Subject: AC servo motor for our packaging machine axes

Hello,

We build packaging machines and need a three-phase synchronous AC servo motor with built-in position feedback, to drive indexing and feed axes. We expect to fit 20,000 a year.

The drive is already chosen. It gives 220 V, 5 A continuously and 15 A for short peaks, and reads A, B, Z and U, V, W as 5 V line-driver pairs. At 3,000 rpm we need 3.5 N·m continuously and 10 N·m in peaks. The axes start and stop all day, so rotor inertia must stay below 0.7 × 10⁻³ kg·m². Feedback must give at least 8,000 counts a turn, and the axis must creep without visible pulsing.

The motor bolts to our standard 110 servo face: pilot Ø95 h7, 5 mm high, and four M8 bolts on a 130 mm circle at 45°. The bolts go in from the motor side with a straight tool. The shaft is Ø19 h6 and ends 55 mm ahead of the mounting face, with a 6 × 6 key (21.5 mm over the key) and an M6 thread in its end. Belts pull sideways with up to 500 N at 31 mm ahead of the face, and couplings push or pull with up to 150 N.

Behind the mounting face we have 210 mm. Overall height, with the connectors capped, may be 175 mm. One fitter lifts the motor into place, so please keep it under 7 kg.

Our cable sets end in round size 28 plugs with M30 × 1.5 coupling nuts, 4-way for power and 15-way for feedback. Both must plug in from above, where the cable duct runs.

The machines are hosed down and stand in halls of up to 40 °C, with no forced air at the motor. We need IP65, including at the shaft.

Regards,
Machine design, drives group

The designer's answer:

**Torque from five amps**

The drive fixes the current, so the magnetic circuit comes first. I choose eight poles and twelve teeth: 200 Hz at 3,000 rpm, and every third coil belongs to the same phase. The bore is Ø63 and the stack 68 mm long. Magnets 3.5 mm thick face a 1 mm magnetic gap. With NdFeB of 1.35 T the field at the crown is about 1.35 × 3.5/4.55 = 1.04 T, and I take 0.9 T for its fundamental when warm.

Each phase has four coils of 30 turns. Flux linkage is 120 × 0.866 × 0.966 × (2 × 0.9 × 0.068 × 0.0315/4) = 0.097 Wb, so 5 A gives 1.5 × 4 × 0.097 × 7.07 = 4.1 N·m. Ferrite at 0.4 T would give about 1.2 N·m in the same space. At 15 A I expect about 12 N·m, so every part in the torque path is sized for 12, not for the 10 asked.

A one-piece stator core would be simpler, but its coils must be wound through the slot mouths, with a lane of about 3 mm left between neighbours for the needle. That costs about four turns of thirty, and torque falls to about 3.6 N·m, which leaves almost no margin over the target. So the teeth are separate. Each coil is wound on its own nylon bobbin, the tooth is pushed in, and the tooth's dovetail slides into the yoke. Wire of 1.0 mm runs at 5/0.785 = 6.4 A/mm². Aramid paper separates the two phases in each slot.

Inertia limits the rotor. The cores give about 0.37, the magnets 0.18 and the shaft 0.04, together 0.59 × 10⁻³ kg·m². A rotor one tenth larger in diameter would be near 0.86 and miss the target. The magnets sit between low ribs on two laminated cores, bonded and wound with 0.3 mm of glass tape, which leaves a running gap of 0.7 mm.

For creeping, cogging repeats every 15°. I turn the second magnet row by 7.5°, half a period, so that the main ripples of the two rows oppose. The magnets are also thinner at their edges.

**A body that lets the bolts past**

The M8 bolts come from behind, so the body has to stay clear of them over its whole length. I recess its four corners. The bevel of each corner lies 55.4 mm from the axis and the bolt 65 mm, which leaves 9.6 mm from bolt centre to body, against 6.5 mm for the radius of a cap screw's head.

A cast barrel with its flange in one piece would save a joint. Over 115 mm, though, 1° of draft is 2 mm a side, in a wall of 4.5 mm. An extruded 6063-T6 housing has the same section throughout and gets shallow cooling flutes and screw channels from the die. A front flange and a rear shield close it, pulled together by four M5 × 130 screws. At 3 N·m each clamps with about 3/(0.2 × 0.005) = 3,000 N. Friction at 0.15 and 50 mm radius then holds about 90 N·m against 12.

The flange has solid corners 12 mm thick, too thick for sound pressure casting, so it is gravity die cast in A356. The shield, encoder cover and pedestal have thin, cored walls and are pressure die cast in A380.

The stator is shrunk in with 0.18 mm of interference on Ø102. Aluminium outgrows steel by 0.00116 mm per kelvin here, so at 110 °C about 0.075 mm remains. At 180 °C the housing opens by 0.38 mm and the cold stator drops in onto a shoulder. A Ø4 dowel locks it: 12/0.051 = 235 N, or 19 MPa in shear.

**Shaft and bearings**

I rate the shaft for 600 N sideways and 180 N endways. The bearing centres are 114.5 mm apart and the belt pulls 44.5 mm ahead of the front one, so the 6205 in front carries about 830 N and the 6203 at the rear 230 N. Bending in the C45 shaft is about 22 MPa, both at the Ø19 shoulder and at the inner end of the keyway, before notch effects. Even tripled for those, 66 MPa stays well below the 200 MPa or so that C45 endures.

The front bearing locates the rotor. Its aluminium seat grows away from it when warm, so a steel ring clamps the outer race. The rear bearing slides, and a wave spring of about 270 N pushes the rotor forward. That exceeds the 180 N thrust until the spring's gap has grown by 90/270 = 0.33 mm. Heat takes about 0.08, so tolerances must keep to 0.25, or the full thrust can shift the rotor by the front bearing's play. With both thrusts the 6205 carries an equivalent 0.56 × 830 + 1.7 × 450 = 1,230 N; at 14 kN rating that gives about 8,000 h at a steady 3,000 rpm.

**Two plugs on top, water outside**

Both receptacles in the encoder cover would be tidy. Two 42 mm flanges in line behind the shield need 141 + 84 = 225 mm, over the 210 allowed. So only the feedback receptacle stands on the cover. The power receptacle stands on a 22 mm pedestal over the rear of the housing, where its leads are short and stay away from the encoder.

The spigots and the pedestal foot have O-rings of 1.5 mm cord in 1.2 mm of room, a 20% squeeze. Gaskets seal the receptacles. A double-lip seal runs on a Ø24 track, smaller than the Ø25 bearing bore that passes over it. The tie screws run outside the O-rings and the pedestal screws inside theirs, so neither needs a seal of its own.

The bought encoder has 2,500 lines, which gives 10,000 counts. Its hub clamps to the shaft, and a flat spring keeps its body from turning.

**Order of assembly**

Wind the bobbins, push in the teeth, slide the poles into the yoke and add the papers. Solder on the connection board, then varnish and bake. Shrink the stator into the housing and dowel it. Fit the front bearing, its retainer and the finished rotor to the flange, then the circlip and seal, and guide this unit into the stator. Add the shield with its spring, and the tie screws. Mount the encoder, lock the rotor with direct current and turn the hub to zero. Cover, pedestal, receptacles, caps, key and nameplate follow.

**Check against the brief**

- Continuous torque 3.5 N·m: 4.1 calculated at 5 A. Holding it at 40 °C is to be tested; I estimate 100 W of loss, with an 80 °C case and a 100 °C winding if the machine's face draws off about half of it.
- Peak 10 N·m: about 12 calculated at 15 A, to be tested. It needs an estimated 180 V of the drive's 220 V at 3,000 rpm.
- Inertia: met, about 0.6 × 10⁻³ kg·m² against 0.7.
- Counts: met, 10,000 against 8,000. Signals: all six are wired as 5 V pairs; the encoder's order must still name line drivers and eight poles.
- Creeping without pulsing: to be tested.
- Mounting face, shaft end and key: sizes met, with pilot Ø95 × 5, four Ø9 holes on 130 mm, Ø19 to 55 mm, 21.5 mm over the key and M6. The h7 and h6 limits aren't in the model yet and belong on the drawings. Bolt access: met, 9.6 mm against 6.5.
- Shaft loads: met for strength, rated 600 N and 180 N against 500 and 150. Bearing life: open, as the brief names no hours; please state them.
- Length behind the face: met, 190 of 210 mm. Height with caps: met, 159 of 175 mm. Mass: met, 6.2 of 7 kg.
- Plugs: met, both from above, M30 × 1.5, 4-way and 15-way.
- IP65: to be tested.
- 20,000 a year: the formed parts are cast, extruded, stamped or moulded to suit.

Some points stay open. The tie-screw channels leave only 2.1 mm of wall to the stator's seat, and 1.7 mm at the relief beside its shoulder, so the stress there must be worked out and the shrink needs a trial on real extrusions. The bearing seats are bare aluminium; if the sliding rear one wears in tests, it needs a steel sleeve. The seal track is unhardened and must be induction hardened to at least 45 HRC. The encoder must be zeroed again after any change. Couplings must be drawn on by the M6 thread, never hammered.

design.py (build123d, millimetres) builds the pieces and their assembly, and ends with product, the parts list, where each made piece names the folder of its shop programs. Its other words: bodies: what moves as one, the first standing still; joins: how the copies of a body hold; joints: a tree, each at 0 in the pose drawn; after: joints that move first; order: each copy with the way it comes from, and how far; show: about six seconds of the product at work; stands: false if it is held, hung or bolted down; mounted: what a wall, door or bench holds; comes_out: pulls right out; along: threaded on before the wire is fixed; in_place: wound, tied or threaded where it sits; yearly: how many are made in a year; spec: the ratings, loads, sizes and flows of such a product; harnesses: wires and cables with their ends, holds and runs, cut to length. Part 1 of 2:

FILE: design.py
"""110 mm frame AC servo motor: 12 teeth, 8 poles, 4 N m at 3000 rpm, 220 V, 5 A, IP65."""
from math import cos, radians, sin, tan

from build123d import *


# Motor axes: z runs from the mounting face to the rear, y is up.
# Flange: 110 frame servo face, pilot 95 x 5, four M8 bolts on 130
FRAME, FRAME_R, FLANGE_T = 111, 8, 12
BOLT_CIRCLE, BOLT_HOLE = 130, 9
PILOT_D, PILOT_H, PILOT_RIM = 95, 5, 4
BOSS_D, BOSS_Z, RECESS_Z = 60, -4, -2
TIE_X, TIE_Y, TIE_HOLE, TIE_BORE, TIE_SEAT, TIE_L = 29, 48, 5.5, 9.5, 5.5, 130
DRAFT, CORE_DRAFT = 1, 2.5  # the sides of castings and caps lean
WEB, RIB_W, CHAMBER_R = 4, 3.5, 48.2

# Body
NOTCH, NOTCH_BEVEL, NOTCH_R, LOBE_R = 35.7, 7, 3, 2
HOUSING_L, SHIELD_T, BORE, SHOULDER_BORE = 115, 14, 102, 100
FLUTE_R, FLUTE_PITCH, FLUTES_A_SIDE, FLUTES_ON_TOP = 1.25, 4.5, 15, 3
SHIELD_Z = FLANGE_T + HOUSING_L
COVER_Z = SHIELD_Z + SHIELD_T
SPIGOT_L, COVER_SPIGOT_L, SPIGOT_PLAY, LEAD_IN = 7, 5, 0.03, 0.5
CORD, GROOVE_W, GROOVE_DEPTH, GROOVE_LAND = 1.5, 2, 1.2, 1.5
RAMP_L, RAMP_ANGLE = 1.5, 20  # ISO 3601-2 lead-in for the O-rings, which are greased
TIE_HEAD, TIE_ROLLED, TIE_THREAD, CHANNEL_D = 8.5, 22, 10, 6

# Bearings (bore, outside, width, inner ring), DIN 3760 seal, DIN 471 circlip groove and bearing retainer
FRONT_BEARING, REAR_BEARING = (25, 52, 15, 33.6), (17, 40, 12, 24.4)
BEARING_FIT = 0.01  # tight on the journals (k5) and in the front seat (M6), free in the rear seat (H6)
FRONT_SEAT_D, REAR_SEAT_D = FRONT_BEARING[1] - BEARING_FIT, REAR_BEARING[1] + BEARING_FIT
TRACK_D, SEAL_D, SEAL_W, SEAL_FIT, LIP_D = 24, 40, 7, 0.2, 38
JOURNAL_Z, FRONT_SEAT_Z, FRONT_HUB_D, ABUTMENT_D = 2, 6, 61, 45
FRONT_SHOULDER_Z = FRONT_SEAT_Z + FRONT_BEARING[2]
RETAINER_D, RETAINER_T, RETAINER_CIRCLE, RETAINER_HOLE, RETAINER_THREAD = 65, 2.5, 58.5, 3.4, 8.5
FRONT_HUB_Z = FRONT_SHOULDER_Z - 0.2  # the outer ring stands proud, so that the retainer clamps it
SHAFT_GROOVE_D, SHAFT_GROOVE_W, CLIP_PLAY = 23.9, 1.3, 0.1
REAR_HUB_D, REAR_HUB_L, SHAFT_HOLE, SPRING_H, SPRING_T = 48, 5, 28, 3, 1.05
REAR_SHOULDER_Z = COVER_Z - WEB - SPRING_H - REAR_BEARING[2]

# Stator
TEETH, STACK_L, STACK_Z, SHRINK_FIT = 12, 68, 28, 0.18
STACK_MID, STACK_END = STACK_Z + STACK_L / 2, STACK_Z + STACK_L
STATOR_R, TIP_X, TIP_ANGLE, YOKE_X, TOOTH_W = 31.5, 33, 12, 44.7, 8.5
DOVETAIL_NECK, DOVETAIL_W, DOVETAIL_H, DOVETAIL_PLAY = 6, 7.5, 2.5, 0.06
DOWEL_D, DOWEL_L, DOWEL_Y, DOWEL_DRILL, REAM_SHORT = 4, 6, 49, 3.8, 0.5
PAPER_T, PAPER_FOOT_Y, PAPER_END_R, PHASE_GAP = 0.25, 4.7, 46.1, 0.4
BOBBIN_L, BOBBIN_WALL, CHEEK_T, BOBBIN_DRAFT = STACK_L + 17, 0.9, 1, 0.55
BOBBIN_X, BOBBIN_BACK, WINDOW_W, WINDOW_L = TIP_X + 0.3, YOKE_X - 0.1, TOOTH_W + 0.3, STACK_L + 0.5
TUBE_W, TUBE_L, TUBE_R = WINDOW_W + 2 * BOBBIN_WALL, STACK_L + 6, 2.4
TURNS, WIRE_D, COIL_BUILD, COIL_INNER_BUILD, WIRE_SLOT = 30, 1, 4.5, 3.3, 2.8
PIN_X, PIN_Y, PIN_D, PIN_L, PIN_DEPTH, PIN_HOLE = 45.3, 4.5, 1.2, 10, 4.5, 1.5
POST_W, POST_L, POST_H, STAND_OFF, STAND_OFF_W, STAND_OFF_Y = 3.4, 5.7, 2.2, 2.5, 2, 9
BOARD_OD, BOARD_ID, BOARD_T, LEAD_PAD_X, LEAD_PAD_PITCH, LEAD_PAD_HOLE = 96, 59, 1.6, 33, 7, 1.45
LEAD_TIE_R, LEAD_TIE_ANGLE, LEAD_TIE_HOLE = 35.5, 55, 3
BOARD_Z = STACK_MID + BOBBIN_L / 2 + STAND_OFF

# Rotor
POLES, ROWS, ROW_OFFSET = 8, 2, 7.5
ROW_L = STACK_L / ROWS
CORE_R, CORE_BORE, CORE_FIT, CORE_RIB_W, CORE_RIB_H = 27, 26, 0.04, 1.5, 0.8
CORE_HOLE, CORE_HOLE_R = 6, 19.5
MAGNET_T, MAGNET_EDGE, MAGNET_ANGLE, BOND, BAND_T = 3.5, 1.2, 20.5, 0.05, 0.3

# Shaft: 19, ending 55 from the mounting face, with a DIN 6885 A key 6 x 6 x 40, an M6 end thread and a shoulder for the hub
SHAFT_D, SHAFT_OUT, END_THREAD, HUB_SEAT_Z = 19, 55, 16, -PILOT_H - 1
KEY_W, KEY_L, KEY_DEPTH, KEY_Z = 6, 40, 3.5, -31
KEYWAY_W = KEY_W - 0.02  # P9
LEAD_D, LEAD_L, COLLAR_D, WAIST_D, NECK_D, STUB_D = 25.6, 8, 31, 22, 14, 9
STUB_Z, STUB_END, STUB_THREAD = COVER_Z + 3, COVER_Z + 21, 10

# Encoder and its tether
ENCODER_D, ENCODER_L, ENCODER_FEET, FOOT_H, HUB_END = 48, 27, 20, 1, STUB_END + 5
HUB_HEX, WELL_D, WELL_DEPTH = 12, 20, 12
PLUG_X, PLUG_Y, PLUG_Z, BRIDGE_ANGLE, BRIDGE_H = 0, -27.5, 17.5, -20, 3
TETHER_T, TETHER_X, TETHER_PAD, TETHER_HOLE, ZERO_ANGLE = 0.3, 30, 7, 3.4, 8
TETHER_LEG, TETHER_NECK, TETHER_BRACE, TETHER_MIDDLE, TETHER_ID = 1.5, 5, 3, 12, 17
TETHER_Z = COVER_Z + COVER_SPIGOT_L
ENCODER_Z = TETHER_Z + TETHER_T

# Encoder cover
COVER_R, COVER_BACK_R, COVER_FILLET = 43.5, 38, 1
COVER_L, COVER_WALL, REGISTER_D, REGISTER_L = 49, 3, 76, 5.5
FIN_R, FIN_L, FIN_W, FIN_PITCH = 44.3, 44, 3.2, 6.5
FIN_DRAFT = 0.75
SIDE_FIN_Y, LOW_FIN_X, PAD_W = 11.7, 4.2, 13.8
LUG_CIRCLE_R, LUG_ANGLE, LUG_R, LUG_HOLE, SLOT_FLOOR_R = 42.5, 51, 2.4, 2.4, 38.7
LUG_H, LUG_THREAD = 7, 6
PRY_X, PRY_W, PRY_H = 41, 8, 1.5

# Connectors
SOCKET_W, SOCKET_T, SOCKET_PITCH, SOCKET_HOLE, SOCKET_EDGE = 42, 2, 30, 4.5, 0.5
POWER_Y, SIGNAL_Y = 77.7, 49.6
POWER_Z, SIGNAL_Z = SHIELD_Z - 22, COVER_Z + 21.5
SOCKET_COLLAR_D, SOCKET_COLLAR_H, BARREL_D, BARREL_H = 32.7, 8, 31, 16
CAP_D, CAP_H, CAP_CHAMFER = 36.3, 10, 1
CAP_TOP, CAP_THREAD, CAP_PITCH, CUP_DROP = 3, 30, 1.5, 8
GASKET_T, GASKET_SET, PASSAGE_D, SOCKET_THREAD = 0.5, 0.4, 31, 7.5
SEAT_Y, SEAT_L = FRAME / 2 - 0.3, 44  # the pedestal's faced seat
PEDESTAL_H = POWER_Y - SEAT_Y - GASKET_SET
PEDESTAL_BORE, PEDESTAL_RING, EAR_X, EAR_W, EAR_T, POCKET_X, POCKET_D = 32, 34, 10.5, 8.4, 4.5, 16.5, 5
PEDESTAL_GROOVE = PEDESTAL_RING + 0.6  # stretches its O-ring, which then stays in
LEAD_HOLE, LEAD_BUNDLE, LEAD_Z, EARTH_X, EARTH_Z = 8, 4.4, POWER_Z + 8, -5, POWER_Z - 6.5
LOCK_WASHER_T, RING_LUG_T = 0.5, 0.8
LABEL_W, LABEL_L, LABEL_T = 30, 32, 0.2


def polar(r, angle):
    return r * cos(radians(angle)), r * sin(radians(angle))


def slope(depth, angle):
    return depth * tan(radians(angle))


def four_ways(points):
    """The points, and their copies at each quarter turn."""
    return [(x * c - y * s, x * s + y * c, *rest) for c, s in ((1, 0), (0, 1), (-1, 0), (0, -1)) for x, y, *rest in points]


BOLTS = four_ways([polar(BOLT_CIRCLE / 2, 45)])
TIES = four_ways([(TIE_X, TIE_Y)])
SPARE_LOBES = four_ways([(TIE_Y, TIE_X)])
LUG_ANGLES = [LUG_ANGLE, 180 - LUG_ANGLE, 180 + LUG_ANGLE, -LUG_ANGLE]
LUGS = [polar(LUG_CIRCLE_R, a) for a in LUG_ANGLES]
SOCKET_SCREWS = four_ways([(SOCKET_PITCH / 2, SOCKET_PITCH / 2)])
TETHER_ENDS = [(TETHER_X, 0), (-TETHER_X, 0)]
TETHER_FEET = [(0, ENCODER_FEET), (0, -ENCODER_FEET)]
TOOTH_ANGLES = [90 + k * 360 / TEETH for k in range(TEETH)]
RETAINER_SCREWS = [polar(RETAINER_CIRCLE / 2, a) for a in (0, 120, 240)]
PINS = [(PIN_X, -PIN_Y), (PIN_X, PIN_Y)]
PIN_PLACES = [Pos(x, y, BOBBIN_L / 2 - PIN_DEPTH) for x, y in PINS]
LEAD_PADS = [(LEAD_PAD_X, k * LEAD_PAD_PITCH) for k in (-1, 0, 1)]
EARS = [(EAR_X, 0), (-EAR_X, 0)]
POWER_PINS = [polar(7, a) for a in (-45, 45, 135, 225)]
SIGNAL_PINS = [polar(9, 36 * k) for k in range(10)] + [polar(4.5, 18 + 72 * k) for k in range(5)]
# Tapped holes in the top of the housing, as (x, z)
HOUSING_TAPS = [(x, POWER_Z + z) for x, z in EARS] + [(EARTH_X, EARTH_Z)]
RAMP_H, RING_BACK = slope(RAMP_L, RAMP_ANGLE), GROOVE_LAND + GROOVE_W / 2


def outline(points):
    """A polygon through (u, v); a third number rounds that corner."""
    with BuildSketch() as sketch:
        Polygon(*[p[:2] for p in points], align=None)
        for u, v, radius in (p for p in points if len(p) == 3):
            fillet(sketch.vertices().sort_by_distance((u, v, 0))[0], radius)
    return sketch.sketch


def section(points):
    """Half section through (r, z), to revolve about the axis."""
    return Plane.XZ * outline(points)


def level(y):
    """The plane at height y that looks up; on it, u is x and v is -z."""
    return Plane((0, y, 0), x_dir=(1, 0, 0), z_dir=(0, 1, 0))


def spigot(bore, z, way, length=SPIGOT_L):
    """(r, z) from the root of a spigot over its O-ring groove to its chamfered tip."""
    r, floor, far = (bore - SPIGOT_PLAY) / 2, bore / 2 - GROOVE_DEPTH, length - GROOVE_LAND
    steps = [(r, 0), (r, far - GROOVE_W), (floor, far - GROOVE_W), (floor, far), (r, far), (r, length - LEAD_IN), (r - LEAD_IN, length)]
    return [(radius, z + way * s) for radius, s in steps]


def body_outline():
    half, bevel = FRAME / 2, NOTCH + NOTCH_BEVEL
    return outline(four_ways([(half, NOTCH, LOBE_R), (bevel, NOTCH, NOTCH_R), (NOTCH, bevel, NOTCH_R), (NOTCH, half, LOBE_R)]))


def tooth_root(play):
    neck, wide = (DOVETAIL_NECK - play) / 2, (DOVETAIL_W - play) / 2
    return [(YOKE_X, -neck), (YOKE_X + DOVETAIL_H, -wide), (YOKE_X + DOVETAIL_H, wide), (YOKE_X, neck)]


def slot_half_width(x):
    return slope(x, 180 / TEETH) - PHASE_GAP / 2


def bays(hub_d, rib_angles, depth):
    """What is cored out of an end shield between its ribs, below z = 0."""
    with BuildPart() as cored:
        with BuildSketch() as plan:
            Circle(CHAMBER_R)
            Circle(hub_d / 2, mode=Mode.SUBTRACT)
            for angle in rib_angles:
                Rectangle(BORE, RIB_W, angle, align=(Align.MIN, Align.CENTER), mode=Mode.SUBTRACT)
            fillet(plan.vertices(), 2)
        extrude(amount=-depth, taper=CORE_DRAFT)
        fillet(cored.edges().group_by(Axis.Z)[0], 1)
    return cored.part


def lobe_pockets():
    """Floors of the pockets that core out the rear shield where the housing covers it."""
    inset = FRAME / 2 - 2.7
    with BuildSketch() as floors:
        with PolarLocations(0, 4):
            add(outline([(inset, 14, 0.6), (inset, NOTCH - 3, 1), (41, NOTCH - 3, 1), (47.5, 23, 5), (50.8, 14, 0.6)]))
            add(outline([(14, inset, 0.6), (14, 50.8, 0.6), (TIE_X - 7, 47.8, 1), (TIE_X - 7, inset, 1)]))
    return floors.sketch


def make_front_flange():
    tip, flare, floor = FLANGE_T + SPIGOT_L, slope(SPIGOT_L, CORE_DRAFT), RECESS_Z + WEB
    seat, hub, rim = FRONT_SEAT_D / 2, FRONT_HUB_D / 2, PILOT_D / 2 - PILOT_RIM
    with BuildPart() as flange:
        with BuildSketch(Plane.XY.offset(FLANGE_T)):
            RectangleRounded(FRAME, FRAME, FRAME_R)
        extrude(amount=-FLANGE_T, taper=DRAFT)
        # Pilot ring, recess and seal boss
        revolve(section([(0, 0), (0, BOSS_Z), (BOSS_D / 2, BOSS_Z, 0.5), (BOSS_D / 2 + 0.2, RECESS_Z, 0.8), (rim - 0.2, RECESS_Z, 0.8), (rim, -PILOT_H),
                         (PILOT_D / 2 - LEAD_IN, -PILOT_H), (PILOT_D / 2, LEAD_IN - PILOT_H), (PILOT_D / 2, 0)]), Axis.Z)
        # Ribbed back, whose floor rises behind the pilot's root, spigot, bearing hub and screw bosses
        with Locations((0, 0, FLANGE_T)):
            add(bays(FRONT_HUB_D, range(0, 360, 60), FLANGE_T - floor), mode=Mode.SUBTRACT)
        revolve(section([(rim - 2, floor - 1), (BORE / 2, floor - 1), (BORE / 2, floor + 5)]), Axis.Z)
        revolve(section([(CHAMBER_R, FLANGE_T), *spigot(BORE, FLANGE_T, 1), (CHAMBER_R + flare, tip)]), Axis.Z)
        with BuildSketch(Plane.XY.offset(FLANGE_T)):
            Circle(hub)
        extrude(amount=FRONT_HUB_Z - FLANGE_T, taper=CORE_DRAFT)
        with BuildSketch(Plane.XY.offset(floor)):
            with Locations(*RETAINER_SCREWS):
                Circle((RETAINER_D - RETAINER_CIRCLE) / 2 + slope(FRONT_HUB_Z - floor, CORE_DRAFT))
        extrude(amount=FRONT_HUB_Z - floor, taper=CORE_DRAFT)
        # Seal bore, bearing seat and the retainer's threads
        revolve(section([(0, BOSS_Z), (SEAL_D / 2 + 1, BOSS_Z), (SEAL_D / 2, BOSS_Z + 1), (SEAL_D / 2, BOSS_Z + SEAL_W), (LIP_D / 2, BOSS_Z + SEAL_W),
                         (LIP_D / 2, FRONT_SEAT_Z - LEAD_IN), (ABUTMENT_D / 2, FRONT_SEAT_Z - LEAD_IN), (ABUTMENT_D / 2, FRONT_SEAT_Z), (seat, FRONT_SEAT_Z),
                         (seat, FRONT_HUB_Z - LEAD_IN), (seat + LEAD_IN, FRONT_HUB_Z), (0, FRONT_HUB_Z)]), Axis.Z, mode=Mode.SUBTRACT)
        with Locations(*[(x, y, FRONT_HUB_Z) for x, y in RETAINER_SCREWS]):
            add(tapped_hole(3, 0.5, RETAINER_THREAD), mode=Mode.SUBTRACT)
        with Locations(Rot(180, 0, 0)):
            with Locations(*BOLTS):
                Hole(BOLT_HOLE / 2)
            with Locations(*[(x, -y) for x, y in TIES]):
                CounterBoreHole(TIE_HOLE / 2, TIE_BORE / 2, TIE_SEAT)
    return flange.part


def make_retainer():
    with BuildPart() as retainer:
        add(make_ring(RETAINER_D, ABUTMENT_D, RETAINER_T))
        with Locations(*RETAINER_SCREWS):
            Hole(RETAINER_HOLE / 2)
    return retainer.part


def housing_section(bore):
    """The extrusion: body outline, cooling flutes and a screw channel in each lobe."""
    flutes = [(k - FLUTES_A_SIDE // 2) * FLUTE_PITCH for k in range(FLUTES_A_SIDE)]
    with BuildSketch() as profile:
        add(body_outline())
        for side in (FRAME / 2, -FRAME / 2):
            with Locations(*[(side, f) for f in flutes], *[(f, side) for f in flutes[:FLUTES_ON_TOP] + flutes[-FLUTES_ON_TOP:]]):
                Circle(FLUTE_R, mode=Mode.SUBTRACT)
        with Locations(*TIES, *SPARE_LOBES):
            Circle(CHANNEL_D / 2, mode=Mode.SUBTRACT)
        Circle(bore / 2, mode=Mode.SUBTRACT)
    return profile.sketch


def housing_bore():
    """(r, z) from the front: O-ring ramp, stator seat, relief, the stator's shoulder, rear spigot seat and ramp."""
    r, land, shoulder, rear = BORE / 2, SHOULDER_BORE / 2, STACK_END - FLANGE_T, HOUSING_L - SPIGOT_L - LEAD_IN
    return [(r + RAMP_H, 0), (r, RAMP_L), (r, shoulder - 2.2), (r + 0.4, shoulder - 1), (r + 0.4, shoulder), (land, shoulder),
            (land, rear), (r, rear), (r, HOUSING_L - RAMP_L), (r + RAMP_H, HOUSING_L)]


def dowel_hole():
    """Drilled and reamed from the top into housing and yoke together, once they are shrunk."""
    with BuildPart() as hole:
        for d, floor in ((DOWEL_DRILL, DOWEL_Y - REAM_SHORT), (DOWEL_D, DOWEL_Y)):
            with BuildSketch(level(floor)):
                Circle(d / 2)
            extrude(amount=FRAME / 2 - floor)
    return hole.part


def make_housing():
    with BuildPart() as housing:
        extrude(housing_section(SHOULDER_BORE - 1), HOUSING_L)
        revolve(section([(0, 0), *housing_bore(), (0, HOUSING_L)]), Axis.Z, mode=Mode.SUBTRACT)
        # Seat for the pedestal, its holes, and the dowel hole
        with Locations((0, SEAT_Y, HOUSING_L)):
            Box(FRAME, 1, SEAT_L, align=(Align.CENTER, Align.MIN, Align.MAX), mode=Mode.SUBTRACT)
        with BuildSketch(level(SEAT_Y)):
            with Locations(*[(x, FLANGE_T - z) for x, z in HOUSING_TAPS]):
                Circle(2)
            with Locations((0, FLANGE_T - LEAD_Z)):
                Circle(LEAD_HOLE / 2)
        extrude(amount=-10, mode=Mode.SUBTRACT)
        with Locations((0, 0, STACK_MID - FLANGE_T)):
            add(dowel_hole(), mode=Mode.SUBTRACT)
    return housing.part


def make_rear_shield():
    floor, top, flare = SHIELD_T - WEB, SHIELD_T + COVER_SPIGOT_L, slope(SPIGOT_L, CORE_DRAFT)
    seat, ring = REAR_SEAT_D / 2, REGISTER_D / 2 - WEB
    with BuildPart() as shield:
        extrude(body_outline(), SHIELD_T, taper=DRAFT)
        # Ribbed inside, spigots, bearing hub and bosses for the tether
        add(mirror(bays(REAR_HUB_D, LUG_ANGLES, floor), Plane.XY, mode=Mode.PRIVATE), mode=Mode.SUBTRACT)
        revolve(section([(CHAMBER_R, 0), *spigot(BORE, 0, -1), (CHAMBER_R + flare, -SPIGOT_L)]), Axis.Z)
        revolve(section([(ring - 2, SHIELD_T), (ring - 2, SHIELD_T - 1), (ring, SHIELD_T - 1), *spigot(REGISTER_D, SHIELD_T, 1, COVER_SPIGOT_L), (ring, top), (ring - flare, SHIELD_T, 1)]), Axis.Z)
        with BuildSketch():
            Circle(REAR_HUB_D / 2)
        extrude(amount=-REAR_HUB_L, taper=CORE_DRAFT)
        with BuildSketch(Plane.XY.offset(SHIELD_T)):
            with Locations(*TETHER_ENDS):
                Circle(5)
        extrude(amount=COVER_SPIGOT_L, taper=CORE_DRAFT)
        # Bearing seat, spring seat, shaft hole and a groove for the O-ring that keeps the outer ring from creeping
        revolve(section([(0, -REAR_HUB_L), (seat + LEAD_IN, -REAR_HUB_L), (seat, LEAD_IN - REAR_HUB_L), (seat, floor), (SHAFT_HOLE / 2, floor),
                         (SHAFT_HOLE / 2 + 0.2, SHIELD_T), (0, SHIELD_T)]), Axis.Z, mode=Mode.SUBTRACT)
        Cylinder(seat + GROOVE_DEPTH, GROOVE_W, align=(Align.CENTER, Align.CENTER, Align.MIN), mode=Mode.SUBTRACT)
        # Cored lobes and tapped holes
        with BuildSketch(Plane.XY.offset(floor - 1)):
            add(lobe_pockets())
        extrude(amount=1 - floor, taper=-CORE_DRAFT, mode=Mode.SUBTRACT)
        for places, z, way, size, pitch, depth in ((TIES, 0, 1, 5, 0.8, TIE_THREAD), (LUGS, SHIELD_T, -1, 2, 0.4, LUG_THREAD)):
            for x, y in places:
                add(tapped_hole(size, pitch, depth).moved(Plane((x, y, z), z_dir=(0, 0, -way)).location), mode=Mode.SUBTRACT)
        with Locations(*TETHER_ENDS):
            Hole(1.5)
    return shield.part


def drilled_depth(pitch, depth):
    """Full-diameter depth of the core hole under a blind thread."""
    return depth + 2 * pitch


def tapped_hole(size, pitch, depth):
    """A blind tapped hole with its drill point, going down from z = 0."""
    core, drilled = (size - pitch) / 2, drilled_depth(pitch, depth)
    with BuildPart() as hole:
        revolve(section([(0, 0), (size / 2, 0), (size / 2, -depth), (core, -depth), (core, -drilled), (0, -drilled - slope(core, 20))]), Axis.Z)
    return hole.part


def cover_room():
    """Inside of the cover: a cone with a swelling behind each screw slot."""
    deep = COVER_L - COVER_WALL
    with BuildPart() as room:
        revolve(section([(0, REGISTER_L), (REGISTER_D / 2 - 0.7, REGISTER_L), (COVER_BACK_R - COVER_WALL + 0.3, deep, 1.5), (0, deep)]), Axis.Z)
        with Locations(*LUGS):
            Cone(6.5, 8, COVER_L, align=(Align.CENTER, Align.CENTER, Align.MIN), mode=Mode.SUBTRACT)
        revolve(section([(0, 0), (REGISTER_D / 2 + RAMP_H, 0), (REGISTER_D / 2, RAMP_L), (REGISTER_D / 2, REGISTER_L), (0, REGISTER_L)]), Axis.Z)
    return room.part


def cover_outside():
    """Cone, fins, side pads, screw lugs and the connector block, which still has its draft on top."""
    rows = [side * (SIDE_FIN_Y + k * FIN_PITCH) for side in (1, -1) for k in range(3)]
    columns = [side * (LOW_FIN_X + k * FIN_PITCH) for side in (1, -1) for k in range(3)]
    slot_h, block_l = COVER_L - LUG_H, SIGNAL_Z - COVER_Z + SOCKET_W / 2
    with BuildPart() as cover:
        for width, places in ((FIN_W, [(0, y) for y in rows]), (PAD_W, [(0, 0)])):
            with BuildSketch():
                with Locations(*places):
                    Rectangle(FRAME, width)
            extrude(amount=FIN_L, taper=FIN_DRAFT)
        with BuildSketch():
            with Locations(*[(x, -FIN_R) for x in columns]):
                Rectangle(FIN_W, FIN_R / 2)
        extrude(amount=FIN_L, taper=FIN_DRAFT)
        Cone(FIN_R, FIN_R - slope(COVER_L, FIN_DRAFT), COVER_L, align=(Align.CENTER, Align.CENTER, Align.MIN), mode=Mode.INTERSECT)
        revolve(section([(0, 0), (COVER_R, 0), (COVER_BACK_R, COVER_L, COVER_FILLET), (0, COVER_L)]), Axis.Z)
        cone = cover.faces().filter_by(GeomType.CONE).sort_by(SortBy.AREA)[-1]
        fillet([e for e in cone.edges() if e.geom_type != GeomType.CIRCLE and FIN_L / 2 < e.length < COVER_L - 2], 0.5)
        with BuildSketch():
            with Locations((0, SIGNAL_Y + 0.4)):
                Rectangle(SOCKET_W + slope(block_l, FIN_DRAFT), 25, align=(Align.CENTER, Align.MAX))
        extrude(amount=block_l, taper=FIN_DRAFT)
        fillet([e for e in cover.edges().filter_by(GeomType.LINE) if abs(e.center().Z - block_l) < 0.01 and abs(e.center().X) > 1], SOCKET_EDGE)
        with BuildSketch():
            with Locations(*LUGS):
                Circle(LUG_R + slope(LUG_H, DRAFT))
        extrude(amount=LUG_H, taper=DRAFT)
        flare = slope(slot_h, FIN_DRAFT)
        with BuildSketch(Plane.XY.offset(COVER_L)):
            for angle in LUG_ANGLES:
                with Locations(polar(SLOT_FLOOR_R - flare + 5, angle)):
                    RectangleRounded(10, 2 * (LUG_R + flare) + 0.2, 1, rotation=angle)
        extrude(amount=-slot_h, taper=FIN_DRAFT, mode=Mode.SUBTRACT)
    return cover.part


def cover_passage(stock=0):
    """The way for the wires, down through the pad."""
    with BuildPart() as passage:
        with BuildSketch(level(SIGNAL_Y - GASKET_SET + stock)):
            with Locations((0, COVER_Z - SIGNAL_Z)):
                Circle(PASSAGE_D / 2 - 0.5 + slope(stock, CORE_DRAFT))
        extrude(amount=-20 - stock, taper=CORE_DRAFT)
    return passage.part


def make_encoder_cover():
    face, middle = level(SIGNAL_Y - GASKET_SET), COVER_Z - SIGNAL_Z
    with BuildPart() as cover:
        add(cover_outside())
        split(bisect_by=face, keep=Keep.BOTTOM)
        add(cover_room(), mode=Mode.SUBTRACT)
        add(cover_passage(), mode=Mode.SUBTRACT)
        with Locations(*[face * Pos(x, middle + v) for x, v in SOCKET_SCREWS]):
            add(tapped_hole(4, 0.7, SOCKET_THREAD), mode=Mode.SUBTRACT)
        with Locations(*LUGS):
            Hole(LUG_HOLE / 2, LUG_H)
        # A notch for a screwdriver under each side pad
        with BuildSketch():
            with PolarLocations(PRY_X + PRY_W, 2):
                SlotOverall(2 * PRY_W, PRY_W)
        extrude(amount=PRY_H, mode=Mode.SUBTRACT)
    return cover.part


def pedestal_body():
    """As cast: a hollow block with two ears inside its foot and a pocket under each corner."""
    foot, deep = SOCKET_W + slope(PEDESTAL_H, DRAFT), PEDESTAL_H - EAR_T
    with BuildPart() as body:
        with BuildSketch():
            RectangleRounded(foot, foot, 2 * SOCKET_EDGE)
        extrude(amount=PEDESTAL_H, taper=DRAFT)
        # Bore, the window between the ears, and pockets
        with BuildSketch(Plane.XY.offset(PEDESTAL_H)):
            Circle(PEDESTAL_BORE / 2)
        extrude(amount=-deep, taper=CORE_DRAFT, mode=Mode.SUBTRACT)
        with BuildSketch(Plane.XY.offset(EAR_T)) as window:
            Circle(PEDESTAL_BORE / 2 - 1.2)
            with PolarLocations(2 * EAR_X, 2):
                SlotCenterToCenter(2 * EAR_X, EAR_W, mode=Mode.SUBTRACT)
            fillet([v for v in window.vertices() if abs(v.X) > EAR_X + 1 and abs(v.Y) > 1], 1)
        extrude(amount=-EAR_T, taper=CORE_DRAFT, mode=Mode.SUBTRACT)
        with BuildSketch():
            with Locations(*four_ways([(POCKET_X, POCKET_X)])):
                Circle(POCKET_D / 2)
        extrude(amount=2 * POCKET_D, taper=3, mode=Mode.SUBTRACT)
    return body.part


def make_pedestal():
    """It seats metal to metal on the housing, with its two screws inside the O-ring."""
    with BuildPart() as pedestal:
        add(pedestal_body())
        # O-ring groove and screw holes
        add(make_ring(PEDESTAL_GROOVE + 2 * GROOVE_W, PEDESTAL_GROOVE, GROOVE_DEPTH), mode=Mode.SUBTRACT)
        with Locations(*EARS):
            Hole(SOCKET_HOLE / 2, EAR_T)
        with Locations(*[(x, y, PEDESTAL_H) for x, y in SOCKET_SCREWS]):
            add(tapped_hole(4, 0.7, SOCKET_THREAD), mode=Mode.SUBTRACT)
    return pedestal.part


def make_gasket():
    with BuildPart() as gasket:
        with BuildSketch():
            RectangleRounded(SOCKET_W, SOCKET_W, 2 * SOCKET_EDGE)
            Circle(PASSAGE_D / 2, mode=Mode.SUBTRACT)
            with Locations(*SOCKET_SCREWS):
                Circle(SOCKET_HOLE / 2, mode=Mode.SUBTRACT)
        extrude(amount=GASKET_T)
    return gasket.part


def make_nameplate():
    with BuildPart() as plate:
        with BuildSketch():
            RectangleRounded(LABEL_W, LABEL_L, 2)
        extrude(amount=LABEL_T)
    return plate.part


def yoke_stack(d):
    with BuildPart() as stack:
        with BuildSketch():
            Circle(d / 2)
            RegularPolygon(YOKE_X, TEETH, major_radius=False, rotation=180 / TEETH, mode=Mode.SUBTRACT)
            with PolarLocations(0, TEETH):
                add(outline([(TIP_X, 0), *tooth_root(0)]), mode=Mode.SUBTRACT)
        extrude(amount=STACK_L / 2, both=True)
    return stack.part


def make_yoke():
    with BuildPart() as yoke:
        add(yoke_stack(BORE + SHRINK_FIT))
        add(dowel_hole(), mode=Mode.SUBTRACT)
    return yoke.part


def make_tooth():
    flank = [(0, 0), (TIP_X, -slope(TIP_X, TIP_ANGLE)), (TIP_X, -TOOTH_W / 2), (YOKE_X, -TOOTH_W / 2)]
    with BuildPart() as tooth:
        with BuildSketch():
            add(outline([*flank, *tooth_root(DOVETAIL_PLAY), *[(x, -y) for x, y in flank[:0:-1]]]))
            Circle(STATOR_R, mode=Mode.SUBTRACT)
        extrude(amount=STACK_L / 2, both=True)
    return tooth.part


def make_bobbin():
    end = BOBBIN_L / 2
    with BuildPart() as bobbin:
        # Two cheeks, thinner toward their edges for draft
        for face, way in ((BOBBIN_X, 1), (BOBBIN_BACK, -1)):
            edge, half = face + way * BOBBIN_WALL, slot_half_width(min(face, face + way * BOBBIN_WALL))
            extrude(outline([(face, -half), (edge, -half), (face + way * CHEEK_T, 0), (edge, half), (face, half)]), end, both=True)
        with BuildSketch(Plane.YZ.offset(BOBBIN_BACK)):
            RectangleRounded(TUBE_W, TUBE_L, TUBE_R)
        extrude(amount=BOBBIN_X - BOBBIN_BACK)
        with BuildSketch(Plane.YZ.offset(BOBBIN_BACK)):
            Rectangle(WINDOW_W, WINDOW_L)
        extrude(amount=BOBBIN_X - BOBBIN_BACK, taper=BOBBIN_DRAFT, mode=Mode.SUBTRACT)
        # At the outer cheek's rear end: a slot down to the first layer, two posts moulded round the terminal pins, and two seats for the board
        with Locations((BOBBIN_BACK, 0, end)):
            Box(4 * CHEEK_T, WIRE_SLOT, BOBBIN_L - TUBE_L, mode=Mode.SUBTRACT)
        for y, width, length in ((PIN_Y, POST_W, POST_L), (STAND_OFF_Y, STAND_OFF_W, POST_L + STAND_OFF)):
            with Locations((BOBBIN_BACK, y, end - POST_L), (BOBBIN_BACK, -y, end - POST_L)):
                Box(POST_H, width, length, align=(Align.MIN, Align.CENTER, Align.MIN))
        with Locations(*PIN_PLACES):
            add(make_terminal(), mode=Mode.SUBTRACT)
    return bobbin.part


def make_coil():
    """The room for four layers of 8, 8, 8 and 6 turns, which build 3.9, and the two wire ends, each wrapped twice round its pin."""
    inner, outer, wrap_z = BOBBIN_X + CHEEK_T, BOBBIN_BACK - CHEEK_T, (BOBBIN_L + STAND_OFF) / 2
    with BuildPart() as coil:
        for build, taper, mode in ((COIL_INNER_BUILD + slope(outer - inner, 180 / TEETH), 180 / TEETH, Mode.ADD), (COIL_BUILD, 0, Mode.INTERSECT), (0, 0, Mode.SUBTRACT)):
            with BuildSketch(Plane.YZ.offset(outer)):
                RectangleRounded(TUBE_W + 2 * build, TUBE_L + 2 * build, TUBE_R + build)
            extrude(amount=inner - outer, taper=taper, mode=mode)
        for side, layer in ((-1, 0.6), (1, 3.4)):
            y, z = side * WIRE_SLOT / 4, TUBE_L / 2 + layer * WIRE_D
            with BuildLine() as lead:
                FilletPolyline((outer - WIRE_D, y, z), (PIN_X, y, z), (PIN_X, 3 * y, wrap_z), (PIN_X, side * (PIN_Y - WIRE_D), wrap_z), radius=0.8)
            with BuildSketch(Plane(lead.line @ 0, z_dir=(1, 0, 0))):
                Circle(WIRE_D / 2)
            sweep()
        with Locations(*[(x, y, wrap_z - WIRE_D) for x, y in PINS]):
            add(make_ring(PIN_D + 2 * WIRE_D, PIN_D, 2 * WIRE_D))
    return coil.part


def make_separator():
    """Paper between the two phases of a slot, from the yoke to past the inner cheeks; its folded foot is trapped behind the tooth's tip."""
    x = TIP_X + PAPER_T / 2
    with BuildPart() as separator:
        with BuildSketch():
            with BuildLine():
                FilletPolyline((x, PAPER_FOOT_Y), (x, slope(x, 180 / TEETH)), polar(PAPER_END_R, 180 / TEETH), radius=1.5 * PAPER_T)
            trace(line_width=PAPER_T)
        extrude(amount=BOBBIN_L / 2, both=True)
    return separator.part


def make_board():
    with BuildPart() as board:
        with BuildSketch():
            Circle(BOARD_OD / 2)
            Circle(BOARD_ID / 2, mode=Mode.SUBTRACT)
            with PolarLocations(0, TEETH):
                with Locations(*PINS):
                    Circle(PIN_HOLE / 2, mode=Mode.SUBTRACT)
            with Locations(*LEAD_PADS):
                Circle(LEAD_PAD_HOLE / 2, mode=Mode.SUBTRACT)
            with Locations(polar(LEAD_TIE_R, LEAD_TIE_ANGLE)):
                Circle(LEAD_TIE_HOLE / 2, mode=Mode.SUBTRACT)
        extrude(amount=BOARD_T)
    return board.part


# The shaft from front to rear as (diameter, start)
SHAFT_STEPS = [(SHAFT_D, -SHAFT_OUT), (TRACK_D, HUB_SEAT_Z), (FRONT_BEARING[0] + BEARING_FIT, JOURNAL_Z), (COLLAR_D, FRONT_SHOULDER_Z), (CORE_BORE + CORE_FIT, STACK_Z),
               (LEAD_D, STACK_END + 2), (WAIST_D, STACK_END + LEAD_L), (REAR_BEARING[0] + BEARING_FIT, REAR_SHOULDER_Z),
               (NECK_D, REAR_SHOULDER_Z + REAR_BEARING[2] + 1), (STUB_D, STUB_Z), (0, STUB_END)]


def shaft_outline(steps=SHAFT_STEPS):
    """(r, z) along the shaft: square shoulders, each with a lead-in for what passes over it."""
    points, before = [], 0
    for d, z in steps:
        small, large = sorted((before / 2, d / 2))
        way = 1 if d > before else -1
        shoulder = [(large - LEAD_IN, z)] if large - small > 1 else []
        points += [(small, z), *shoulder, (large, z + 2 * LEAD_IN * way)][::way]
        before = d
    return points


def make_key(width=KEY_W):
    with BuildPart() as key:
        with BuildSketch(level(SHAFT_D / 2 - KEY_DEPTH)):
            SlotOverall(KEY_L, width, rotation=90)
        extrude(amount=KEY_W)
    return key.part


def make_shaft():
    with BuildPart() as shaft:
        revolve(section(shaft_outline()), Axis.Z)
        with BuildSketch(Plane.XY.offset(FRONT_SEAT_Z)):
            Circle(COLLAR_D / 2)
            Circle(SHAFT_GROOVE_D / 2, mode=Mode.SUBTRACT)
        extrude(amount=-SHAFT_GROOVE_W, mode=Mode.SUBTRACT)
        with Locations((0, 0, KEY_Z)):
            add(make_key(KEYWAY_W), mode=Mode.SUBTRACT)
        # Tapped ends with 60 degree centres
        for end, size, pitch, depth in ((Pos(0, 0, -SHAFT_OUT) * Rot(180, 0, 0), 6, 1, END_THREAD), (Pos(0, 0, STUB_END), 4, 0.7, STUB_THREAD)):
            with Locations(end):
                add(tapped_hole(size, pitch, depth), mode=Mode.SUBTRACT)
                Cone(0, size / 2 + 0.5, slope(size / 2 + 0.5, 60), align=(Align.CENTER, Align.CENTER, Align.MAX), mode=Mode.SUBTRACT)
    return shaft.part


def make_rotor_core():
    """The second core is turned over, so that rods through the holes of both set the rows' offset; the holes then take the balancing putty."""
    with BuildPart() as core:
        with BuildSketch():
            Circle(CORE_R)
            with PolarLocations(CORE_R, POLES, 180 / POLES):
                Rectangle(2 * CORE_RIB_H, CORE_RIB_W)
            Circle(CORE_BORE / 2, mode=Mode.SUBTRACT)
            with PolarLocations(CORE_HOLE_R, POLES, ROW_OFFSET / 2):
                Circle(CORE_HOLE / 2, mode=Mode.SUBTRACT)
        extrude(amount=ROW_L)
    return core.part


def make_ring(outside, inside, height):
    with BuildPart() as ring:
        with BuildSketch():
            Circle(outside / 2)
            Circle(inside / 2, mode=Mode.SUBTRACT)
        extrude(amount=height)
    return ring.part


def make_band():
    """Taut tape over one row: it follows each magnet's crown and runs straight to the next."""
    top, (x, y) = CORE_R + MAGNET_T, polar(CORE_R + MAGNET_EDGE, MAGNET_ANGLE)
    crown_r = (y ** 2 + (top - x) ** 2) / (2 * (top - x))
    with BuildPart() as band:
        for r, mode in ((crown_r + BAND_T, Mode.ADD), (crown_r, Mode.SUBTRACT)):
            with BuildSketch():
                RegularPolygon(top - crown_r, POLES)
                offset(amount=r)
            extrude(amount=ROW_L, mode=mode)
    return band.part


def make_tether():
    """A braced square frame: its thin legs give to run-out and growth but not to turning, and its slots trim the encoder's zero."""
    side, leg = 2 * ENCODER_FEET + TETHER_LEG, ENCODER_FEET - TETHER_LEG / 2
    window = [(x, way * (x - TETHER_BRACE), 0.8) for x, way in ((TETHER_MIDDLE, -1), (leg, -1), (leg, 1), (TETHER_MIDDLE, 1))]
    swings = [CenterArc((0, 0), TETHER_X, angle - ZERO_ANGLE, 2 * ZERO_ANGLE) for angle in (0, 180)]
    with BuildPart() as tether:
        with BuildSketch() as blank:
            RectangleRounded(side, side, 2)
            Rectangle(2 * TETHER_X, TETHER_NECK)
            with PolarLocations(0, 4):
                add(outline(window), mode=Mode.SUBTRACT)
            with Locations(*TETHER_FEET):
                Circle(TETHER_PAD / 2)
            for swing in swings:
                SlotArc(swing, TETHER_PAD)
            fillet([v for v in blank.vertices() if 1 < min(abs(v.X), abs(v.Y)) < TETHER_PAD / 2], 0.8)
            for swing in swings:
                SlotArc(swing, TETHER_HOLE, mode=Mode.SUBTRACT)
            with Locations(*TETHER_FEET):
                Circle(TETHER_HOLE / 2, mode=Mode.SUBTRACT)
            Circle(TETHER_ID / 2, mode=Mode.SUBTRACT)
        extrude(amount=TETHER_T)
    return tether.part


def make_tie_screw():
    """An M5 socket screw, longer than any stock size."""
    return make_socket_screw(5, TIE_L, TIE_HEAD, 4)


# Bought parts


def make_receptacle(pins, pin_d):
    mouth = BARREL_H + CAP_H - CAP_TOP
    with BuildPart() as socket:
        with BuildSketch():
            RectangleRounded(SOCKET_W, SOCKET_W, 2 * SOCKET_EDGE)
        extrude(amount=SOCKET_T)
        chamfer(socket.edges().group_by(Axis.Z)[-1], 0.4)
        with Locations(*SOCKET_SCREWS):
            Hole(SOCKET_HOLE / 2)
        revolve(section([(0, -4), (12, -4), (12, 0), (SOCKET_COLLAR_D / 2, 0), (SOCKET_COLLAR_D / 2, SOCKET_COLLAR_H), (BARREL_D / 2, SOCKET_COLLAR_H),
                         (BARREL_D / 2, BARREL_H), (CAP_THREAD / 2, BARREL_H), (CAP_THREAD / 2, mouth, 0.8), (13, mouth), (13, 10), (0, 10)]), Axis.Z)
        # Solder cups below, pins and a keying rib above
        with BuildSketch(Plane.XY.offset(-CUP_DROP)):
            with Locations(*pins):
                Circle(pin_d / 2)
        extrude(amount=CUP_DROP + mouth - 4)
        with Locations((0, 13, 16)):
            Box(2.5, 3, 12)
    return socket.part


def make_cap():
    r, thread, deep = CAP_D / 2, CAP_THREAD / 2, CAP_H - CAP_TOP
    top = r - slope(CAP_H - 2 * CAP_CHAMFER, DRAFT)
    with BuildPart() as cap:
        revolve(section([(0, deep), (thread, deep, 0.5), (thread, CAP_CHAMFER), (thread + CAP_CHAMFER, 0), (r - CAP_CHAMFER, 0), (r, CAP_CHAMFER),
                         (top, CAP_H - CAP_CHAMFER), (top - CAP_CHAMFER, CAP_H), (0, CAP_H)]), Axis.Z)
    return cap.part


def make_magnet():
    """Grade N45SH, 1.35 T, bought magnetised; north and south alternate round each row."""
    back, edge = CORE_R + BOND, CORE_R + MAGNET_EDGE
    with BuildPart() as magnet:
        with BuildSketch():
            with BuildLine():
                hollow = ThreePointArc(polar(back, -MAGNET_ANGLE), (back, 0), polar(back, MAGNET_ANGLE))
                crown = ThreePointArc(polar(edge, -MAGNET_ANGLE), (CORE_R + MAGNET_T, 0), polar(edge, MAGNET_ANGLE))
                Line(hollow @ 0, crown @ 0)
                Line(hollow @ 1, crown @ 1)
            make_face()
        extrude(amount=ROW_L)
    return magnet.part


def make_encoder_body():
    with BuildPart() as body:
        with Locations((0, 0, FOOT_H)):
            add(make_ring(ENCODER_D, NECK_D + 0.2, ENCODER_L))
        with BuildSketch():
            with Locations(*TETHER_FEET):
                Circle(3.5)
        extrude(amount=FOOT_H)
        with BuildSketch():
            with Locations(*TETHER_FEET):
                Circle(1.5)
        extrude(amount=8, mode=Mode.SUBTRACT)
        # A well for a box spanner round the hub, a DF11 2 x 8 socket, and a bridge for a cable tie
        with Locations((0, 0, FOOT_H + ENCODER_L)):
            Hole(WELL_D / 2, WELL_DEPTH)
        with Locations((PLUG_X, PLUG_Y, PLUG_Z)):
            Box(6, 9, 21, align=(Align.MAX, Align.CENTER, Align.CENTER))
            Box(4.7, 5.4, 18.4, align=(Align.MAX, Align.CENTER, Align.CENTER), mode=Mode.SUBTRACT)
        with Locations(Rot(0, 0, BRIDGE_ANGLE) * Pos(ENCODER_D / 2, 0, PLUG_Z)):
            Box(2 * BRIDGE_H, 6, 4)
            Box(BRIDGE_H / 2, 3.2, 4, align=(Align.MIN, Align.CENTER, Align.CENTER), mode=Mode.SUBTRACT)
    return body.part


def make_encoder_hub():
    """Its hexagon turns it on the stub to the magnets' zero, and holds it while the screw is tightened."""
    deep, length = STUB_END + 1 - STUB_Z, HUB_END - STUB_Z
    with BuildPart() as hub:
        revolve(section([(STUB_D / 2 + 0.01, 0, 0.6), (NECK_D / 2, 0), (NECK_D / 2, deep), (STUB_D / 2 + 0.01, deep)]), Axis.Z)
        with BuildSketch(Plane.XY.offset(deep)):
            RegularPolygon(HUB_HEX / 2, 6, major_radius=False)
            Circle(2.25, mode=Mode.SUBTRACT)
        extrude(amount=length - deep)
    return hub.part


def make_hub_plug():
    r = WELL_D / 2 + 0.04
    with BuildPart() as plug:
        revolve(section([(0, 1.2), (r + 1.5, 1.2, 0.8), (r + 1.5, 0), (r, 0), (r, -4), (r - 0.5, -5), (r - 1.2, -5), (r - 1.2, 0), (0, 0)]), Axis.Z)
    return plug.part


def make_terminal():
    """Its neck anchors it in the moulding."""
    r, neck = PIN_D / 2, PIN_D / 2 - 0.2
    with BuildPart() as terminal:
        revolve(section([(0, 0), (r, 0), (r, 1), (neck, 1.2), (neck, 2), (r, 2.2), (r, PIN_L - 0.5), (neck, PIN_L), (0, PIN_L)]), Axis.Z)
    return terminal.part


def make_dowel():
    with BuildPart() as dowel:
        Cylinder(DOWEL_D / 2, DOWEL_L, align=(Align.CENTER, Align.CENTER, Align.MIN))
        chamfer(dowel.edges().filter_by(GeomType.CIRCLE), 0.4)
    return dowel.part


def make_bearing(bore, outside, width, shoulder):
    """Inner ring, and outer ring with the balls and the two seals, whose lips run in steps of the inner ring."""
    def joint(play):
        land, step = shoulder / 2 + play, shoulder / 2 - 0.5 + play
        return [(step, 0), (step, 1 - play), (land, 1 - play), (land, width - 1 + play), (step, width - 1 + play), (step, width)]

    rings = []
    for r, play in ((bore / 2, 0), (outside / 2, 0.03)):
        with BuildPart() as ring:
            revolve(section([(r, 0, 0.6), *joint(play), (r, width, 0.6)]), Axis.Z)
        rings.append(ring.part)
    return rings


def make_circlip(outside, inside, thickness, eye_r):
    with BuildPart() as clip:
        with BuildSketch():
            Circle(outside / 2)
            Circle(inside / 2, mode=Mode.SUBTRACT)
            eyes = [polar(eye_r, a) for a in (-16, 16)]
            with Locations(*eyes):
                Circle(2)
                Circle(0.9, mode=Mode.SUBTRACT)
            Rectangle(outside, 2 * eyes[1][1] - 3.6, align=(Align.MIN, Align.CENTER), mode=Mode.SUBTRACT)
        extrude(amount=thickness)
    return clip.part


def make_wave_spring():
    """Three nested turns with four waves, 1 higher when free; its crests press on bearing and shield with more than the rated thrust."""
    rise, middle = (SPRING_H + 0.3 - SPRING_T) / 2, (SPRING_H - SPRING_T) / 2
    rims = [Edge.make_spline([Vector(*polar(r, a), middle + rise * cos(radians(4 * a))) for a in range(0, 360, 15)], periodic=True) for r in (16, 19.5)]
    return Solid.extrude(Face.make_surface_from_curves(*rims), (0, 0, SPRING_T))


def make_seal():
    """A main lip and an outward dust lip, with grease packed between them."""
    lip, r = TRACK_D / 2 - 0.2, (SEAL_D + SEAL_FIT) / 2
    with BuildPart() as seal:
        revolve(section([(r, 0, 0.5), (r, SEAL_W, 0.6), (r - 1.8, SEAL_W), (r - 1.8, 1.8), (lip + 2.8, 1.8), (lip + 2.8, 5.5), (lip + 1, 5.5), (lip, 4.5),
                         (lip + 1.2, 2.2), (lip, 0.4), (lip + 0.6, 0)]), Axis.Z)
    return seal.part


def make_o_ring(bore):
    return Torus((bore + CORD) / 2, CORD / 2)


def make_grommet():
    wall, r, bore = SEAT_Y - SHOULDER_BORE / 2 + 0.3, LEAD_HOLE / 2, LEAD_BUNDLE / 2
    with BuildPart() as grommet:
        revolve(section([(bore, 1.2, 1), (r + 1.5, 1.2), (r + 1.5, 0), (r, 0), (r, -wall), (r + 1.5, -wall), (r + 1.5, -wall - 1.2), (bore, -wall - 1.2, 1)]), Axis.Z)
    return grommet.part


def make_lock_washer():
    with BuildPart() as washer:
        add(make_ring(8, 4.3, LOCK_WASHER_T))
        with PolarLocations(4, 11):
            Box(1.6, 0.5, 2, mode=Mode.SUBTRACT)
    return washer.part


def shank(size, length):
    return [(size / 2, 0), (size / 2, 0.12 * size - length), (0.38 * size, -length), (0, -length)]


def make_socket_screw(size, length, head, socket):
    with BuildPart() as screw:
        revolve(section([(0, size), (0.45 * head, size), (head / 2, 0.9 * size), (head / 2, 0), *shank(size, length)]), Axis.Z)
        with BuildSketch(Plane.XY.offset(size)):
            RegularPolygon(socket / 2, 6, major_radius=False)
        extrude(amount=-size / 2, mode=Mode.SUBTRACT)
    return screw.part


def make_pan_screw(size, length, head, height):
    with BuildPart() as screw:
        revolve(section([(0, height), (0.29 * head, height, 0.65 * head), (head / 2, 0.55 * height), (head / 2, 0), *shank(size, length)]), Axis.Z)
        with BuildSketch(Plane.XY.offset(height)):
            Rectangle(0.7 * head, 0.16 * head)
            Rectangle(0.16 * head, 0.7 * head)
        extrude(amount=-0.55 * height, mode=Mode.SUBTRACT)
    return screw.part


MOTOR = Pos(0, 0, FRAME / 2) * Rot(90, 0, 0)
UP, DOWN, REAR, FRONT = [0, 0, 1], [0, 0, -1], [0, -1, 0], [0, 1, 0]
FLIP = Rot(180, 0, 0)


def at(z, x=0, y=0):
    return MOTOR * Pos(x, y, z)


def upright(y, z, x=0):
    return at(z, x, y) * Rot(-90, 0, 0)


def point(x, y, z):
    return [x, -z, FRAME / 2 + y]

POLE_PLACES = [at(STACK_MID) * Rot(0, 0, a) for a in TOOTH_ANGLES]
ROW_PLACES = [at(STACK_Z + k * ROW_L) * Rot(0, 0, k * ROW_OFFSET) for k in range(ROWS)]
MAGNET_PLACES = [row * Rot(0, 0, k * 360 / POLES) for row in ROW_PLACES for k in range(POLES)]
PEDESTAL, POWER, SIGNAL = upright(SEAT_Y, POWER_Z), upright(POWER_Y, POWER_Z), upright(SIGNAL_Y, SIGNAL_Z)

if __name__ == "__main__":
    tooth, bobbin, coil, core, magnet = make_tooth(), make_bobbin(), make_coil(), make_rotor_core(), make_magnet()
    gasket, cap, body_ring = make_gasket(), make_cap(), make_o_ring(BORE - 2 * CORD)
    separator, terminal, band, retainer_screw = make_separator(), make_terminal(), make_band(), make_pan_screw(3, 10, 5.6, 2.4)
    front_inner, front_outer = make_bearing(*FRONT_BEARING)
    rear_inner, rear_outer = make_bearing(*REAR_BEARING)
    tie_screw, cover_screw, tether_screw = make_tie_screw(), make_pan_screw(2, 12, 4, 1.6), make_pan_screw(3, 6, 5.6, 2.4)
    pedestal_screw, socket_screw, washer = make_socket_screw(4, 12, 7, 3), make_pan_screw(4, 8, 7, 2.6), make_lock_washer()
    assembly = Compound(children=[
        at(FLANGE_T) * make_housing(),  # Housing-1
        at(0) * make_front_flange(),  # Front flange-1
        at(SHIELD_Z) * make_rear_shield(),  # Rear shield-1
        at(COVER_Z) * make_encoder_cover(),  # Encoder cover-1
        PEDESTAL * make_pedestal(),  # Pedestal-1
        upright(FRAME / 2, STACK_MID) * make_nameplate(),  # Nameplate-1
        at(STACK_MID) * make_yoke(),  # Stator yoke-1
        *[place * tooth for place in POLE_PLACES],  # Stator tooth
        *[place * bobbin for place in POLE_PLACES],  # Bobbin
        *[place * coil for place in POLE_PLACES],  # Coil
        *[place * pin * terminal for place in POLE_PLACES for pin in PIN_PLACES],  # Terminal pin
        *[place * separator for place in POLE_PLACES],  # Phase separator
        at(BOARD_Z) * make_board(),  # Connection board-1
        upright(DOWEL_Y, STACK_MID) * make_dowel(),  # Stator dowel-1
        at(0) * make_shaft(),  # Shaft-1
        at(KEY_Z) * make_key(),  # Key-1
        ROW_PLACES[0] * core,  # Rotor core-1
        ROW_PLACES[1] * Pos(0, 0, ROW_L) * FLIP * core,  # Rotor core-2
        *[place * magnet for place in MAGNET_PLACES],  # Magnet
        *[place * band for place in ROW_PLACES],  # Rotor band
        at(FRONT_SEAT_Z) * front_inner,  # Front bearing inner ring-1
        at(FRONT_SEAT_Z) * front_outer,  # Front bearing outer ring-1
        at(REAR_SHOULDER_Z) * rear_inner,  # Rear bearing inner ring-1
        at(REAR_SHOULDER_Z) * rear_outer,  # Rear bearing outer ring-1
        at(FRONT_SHOULDER_Z) * make_retainer(),  # Bearing retainer-1
        *[at(FRONT_SHOULDER_Z + RETAINER_T, x, y) * retainer_screw for x, y in RETAINER_SCREWS],  # Retainer screw
        at(FRONT_SEAT_Z) * FLIP * make_circlip(29.5, SHAFT_GROOVE_D, SHAFT_GROOVE_W - CLIP_PLAY, 14.5),  # Shaft circlip-1
        at(REAR_SHOULDER_Z + REAR_BEARING[2]) * make_wave_spring(),  # Wave spring-1
        at(SHIELD_Z + GROOVE_W / 2) * make_o_ring(REAR_BEARING[1]),  # Bearing O-ring-1
        at(BOSS_Z) * make_seal(),  # Shaft seal-1
        *[at(z) * body_ring for z in (FLANGE_T + SPIGOT_L - RING_BACK, SHIELD_Z - SPIGOT_L + RING_BACK)],  # Body O-ring
        at(COVER_Z + COVER_SPIGOT_L - RING_BACK) * make_o_ring(REGISTER_D - 2 * CORD),  # Cover O-ring-1
        *[at(TIE_SEAT, x, y) * FLIP * tie_screw for x, y in TIES],  # Tie screw
        at(TETHER_Z) * make_tether(),  # Encoder tether-1
        at(ENCODER_Z) * make_encoder_body(),  # Encoder body-1
        at(STUB_Z) * make_encoder_hub(),  # Encoder hub-1
        at(HUB_END) * make_socket_screw(4, 12, 7, 3),  # Hub screw-1
        at(ENCODER_Z + FOOT_H + ENCODER_L) * make_hub_plug(),  # Hub plug-1
        *[at(TETHER_Z, x, y) * FLIP * tether_screw for x, y in TETHER_FEET],  # Tether screw
        *[at(ENCODER_Z, x, y) * tether_screw for x, y in TETHER_ENDS],  # Tether screw
        *[at(COVER_Z + LUG_H, x, y) * cover_screw for x, y in LUGS],  # Cover screw
        upright(SEAT_Y, LEAD_Z) * make_grommet(),  # Grommet-1
        *[place * washer for place in (upright(SEAT_Y, EARTH_Z, EARTH_X), *[PEDESTAL * Pos(x, y, EAR_T) for x, y in EARS])],  # Earth lock washer
        upright(SEAT_Y + LOCK_WASHER_T + RING_LUG_T, EARTH_Z, EARTH_X) * make_pan_screw(4, 8, 8, 3.1),  # Earth screw-1
        *[place * Pos(0, 0, -(GASKET_T + GASKET_SET) / 2) * gasket for place in (POWER, SIGNAL)],  # Gasket
        PEDESTAL * Pos(0, 0, GROOVE_DEPTH / 2) * make_o_ring(PEDESTAL_RING),  # Pedestal O-ring-1
        POWER * make_receptacle(POWER_PINS, 2.5),  # Power receptacle-1
        SIGNAL * make_receptacle(SIGNAL_PINS, 1.2),  # Feedback receptacle-1
        *[PEDESTAL * Pos(x, y, EAR_T + LOCK_WASHER_T) * pedestal_screw for x, y in EARS],  # Pedestal screw
        *[place * Pos(x, y, SOCKET_T) * socket_screw for place in (POWER, SIGNAL) for x, y in SOCKET_SCREWS],  # Receptacle screw
        *[place * Pos(0, 0, BARREL_H) * cap for place in (POWER, SIGNAL)],  # Cap
    ])


def copies(name, count, first=1):
    return [f"{name}-{k}" for k in range(first, first + count)]


def put(names, way, travel):
    return {"put": [names] if isinstance(names, str) else names, "from": way, "travel": travel}


def radial(angle):
    return [cos(radians(angle)), 0, sin(radians(angle))]


def thread(male, d, pitch, start, end):
    return {"male": male, "d": d, "pitch": pitch, "from": list(start), "to": list(end)}


def made(folder, material, finish, **more):
    return {"folder": folder, "material": material, "finish": finish, **more}


def bought(name, material, finish, **more):
    return {"bought": name, "material": material, "finish": finish, **more}


PAINT, LAMINATION = "#bfbfb5 paint", "electrical steel M270-35A"
COUPLING_THREAD = [thread(True, CAP_THREAD, CAP_PITCH, (0, 0, BARREL_H), (0, 0, BARREL_H + CAP_H - CAP_TOP))]
ENCODER = "incremental encoder 48 mm, 2500 lines with UVW, 5 V 0.2 A, hollow shaft 9"
FRONT_RINGS = ["Front bearing inner ring-1", "Front bearing outer ring-1"]
REAR_RINGS = ["Rear bearing inner ring-1", "Rear bearing outer ring-1"]
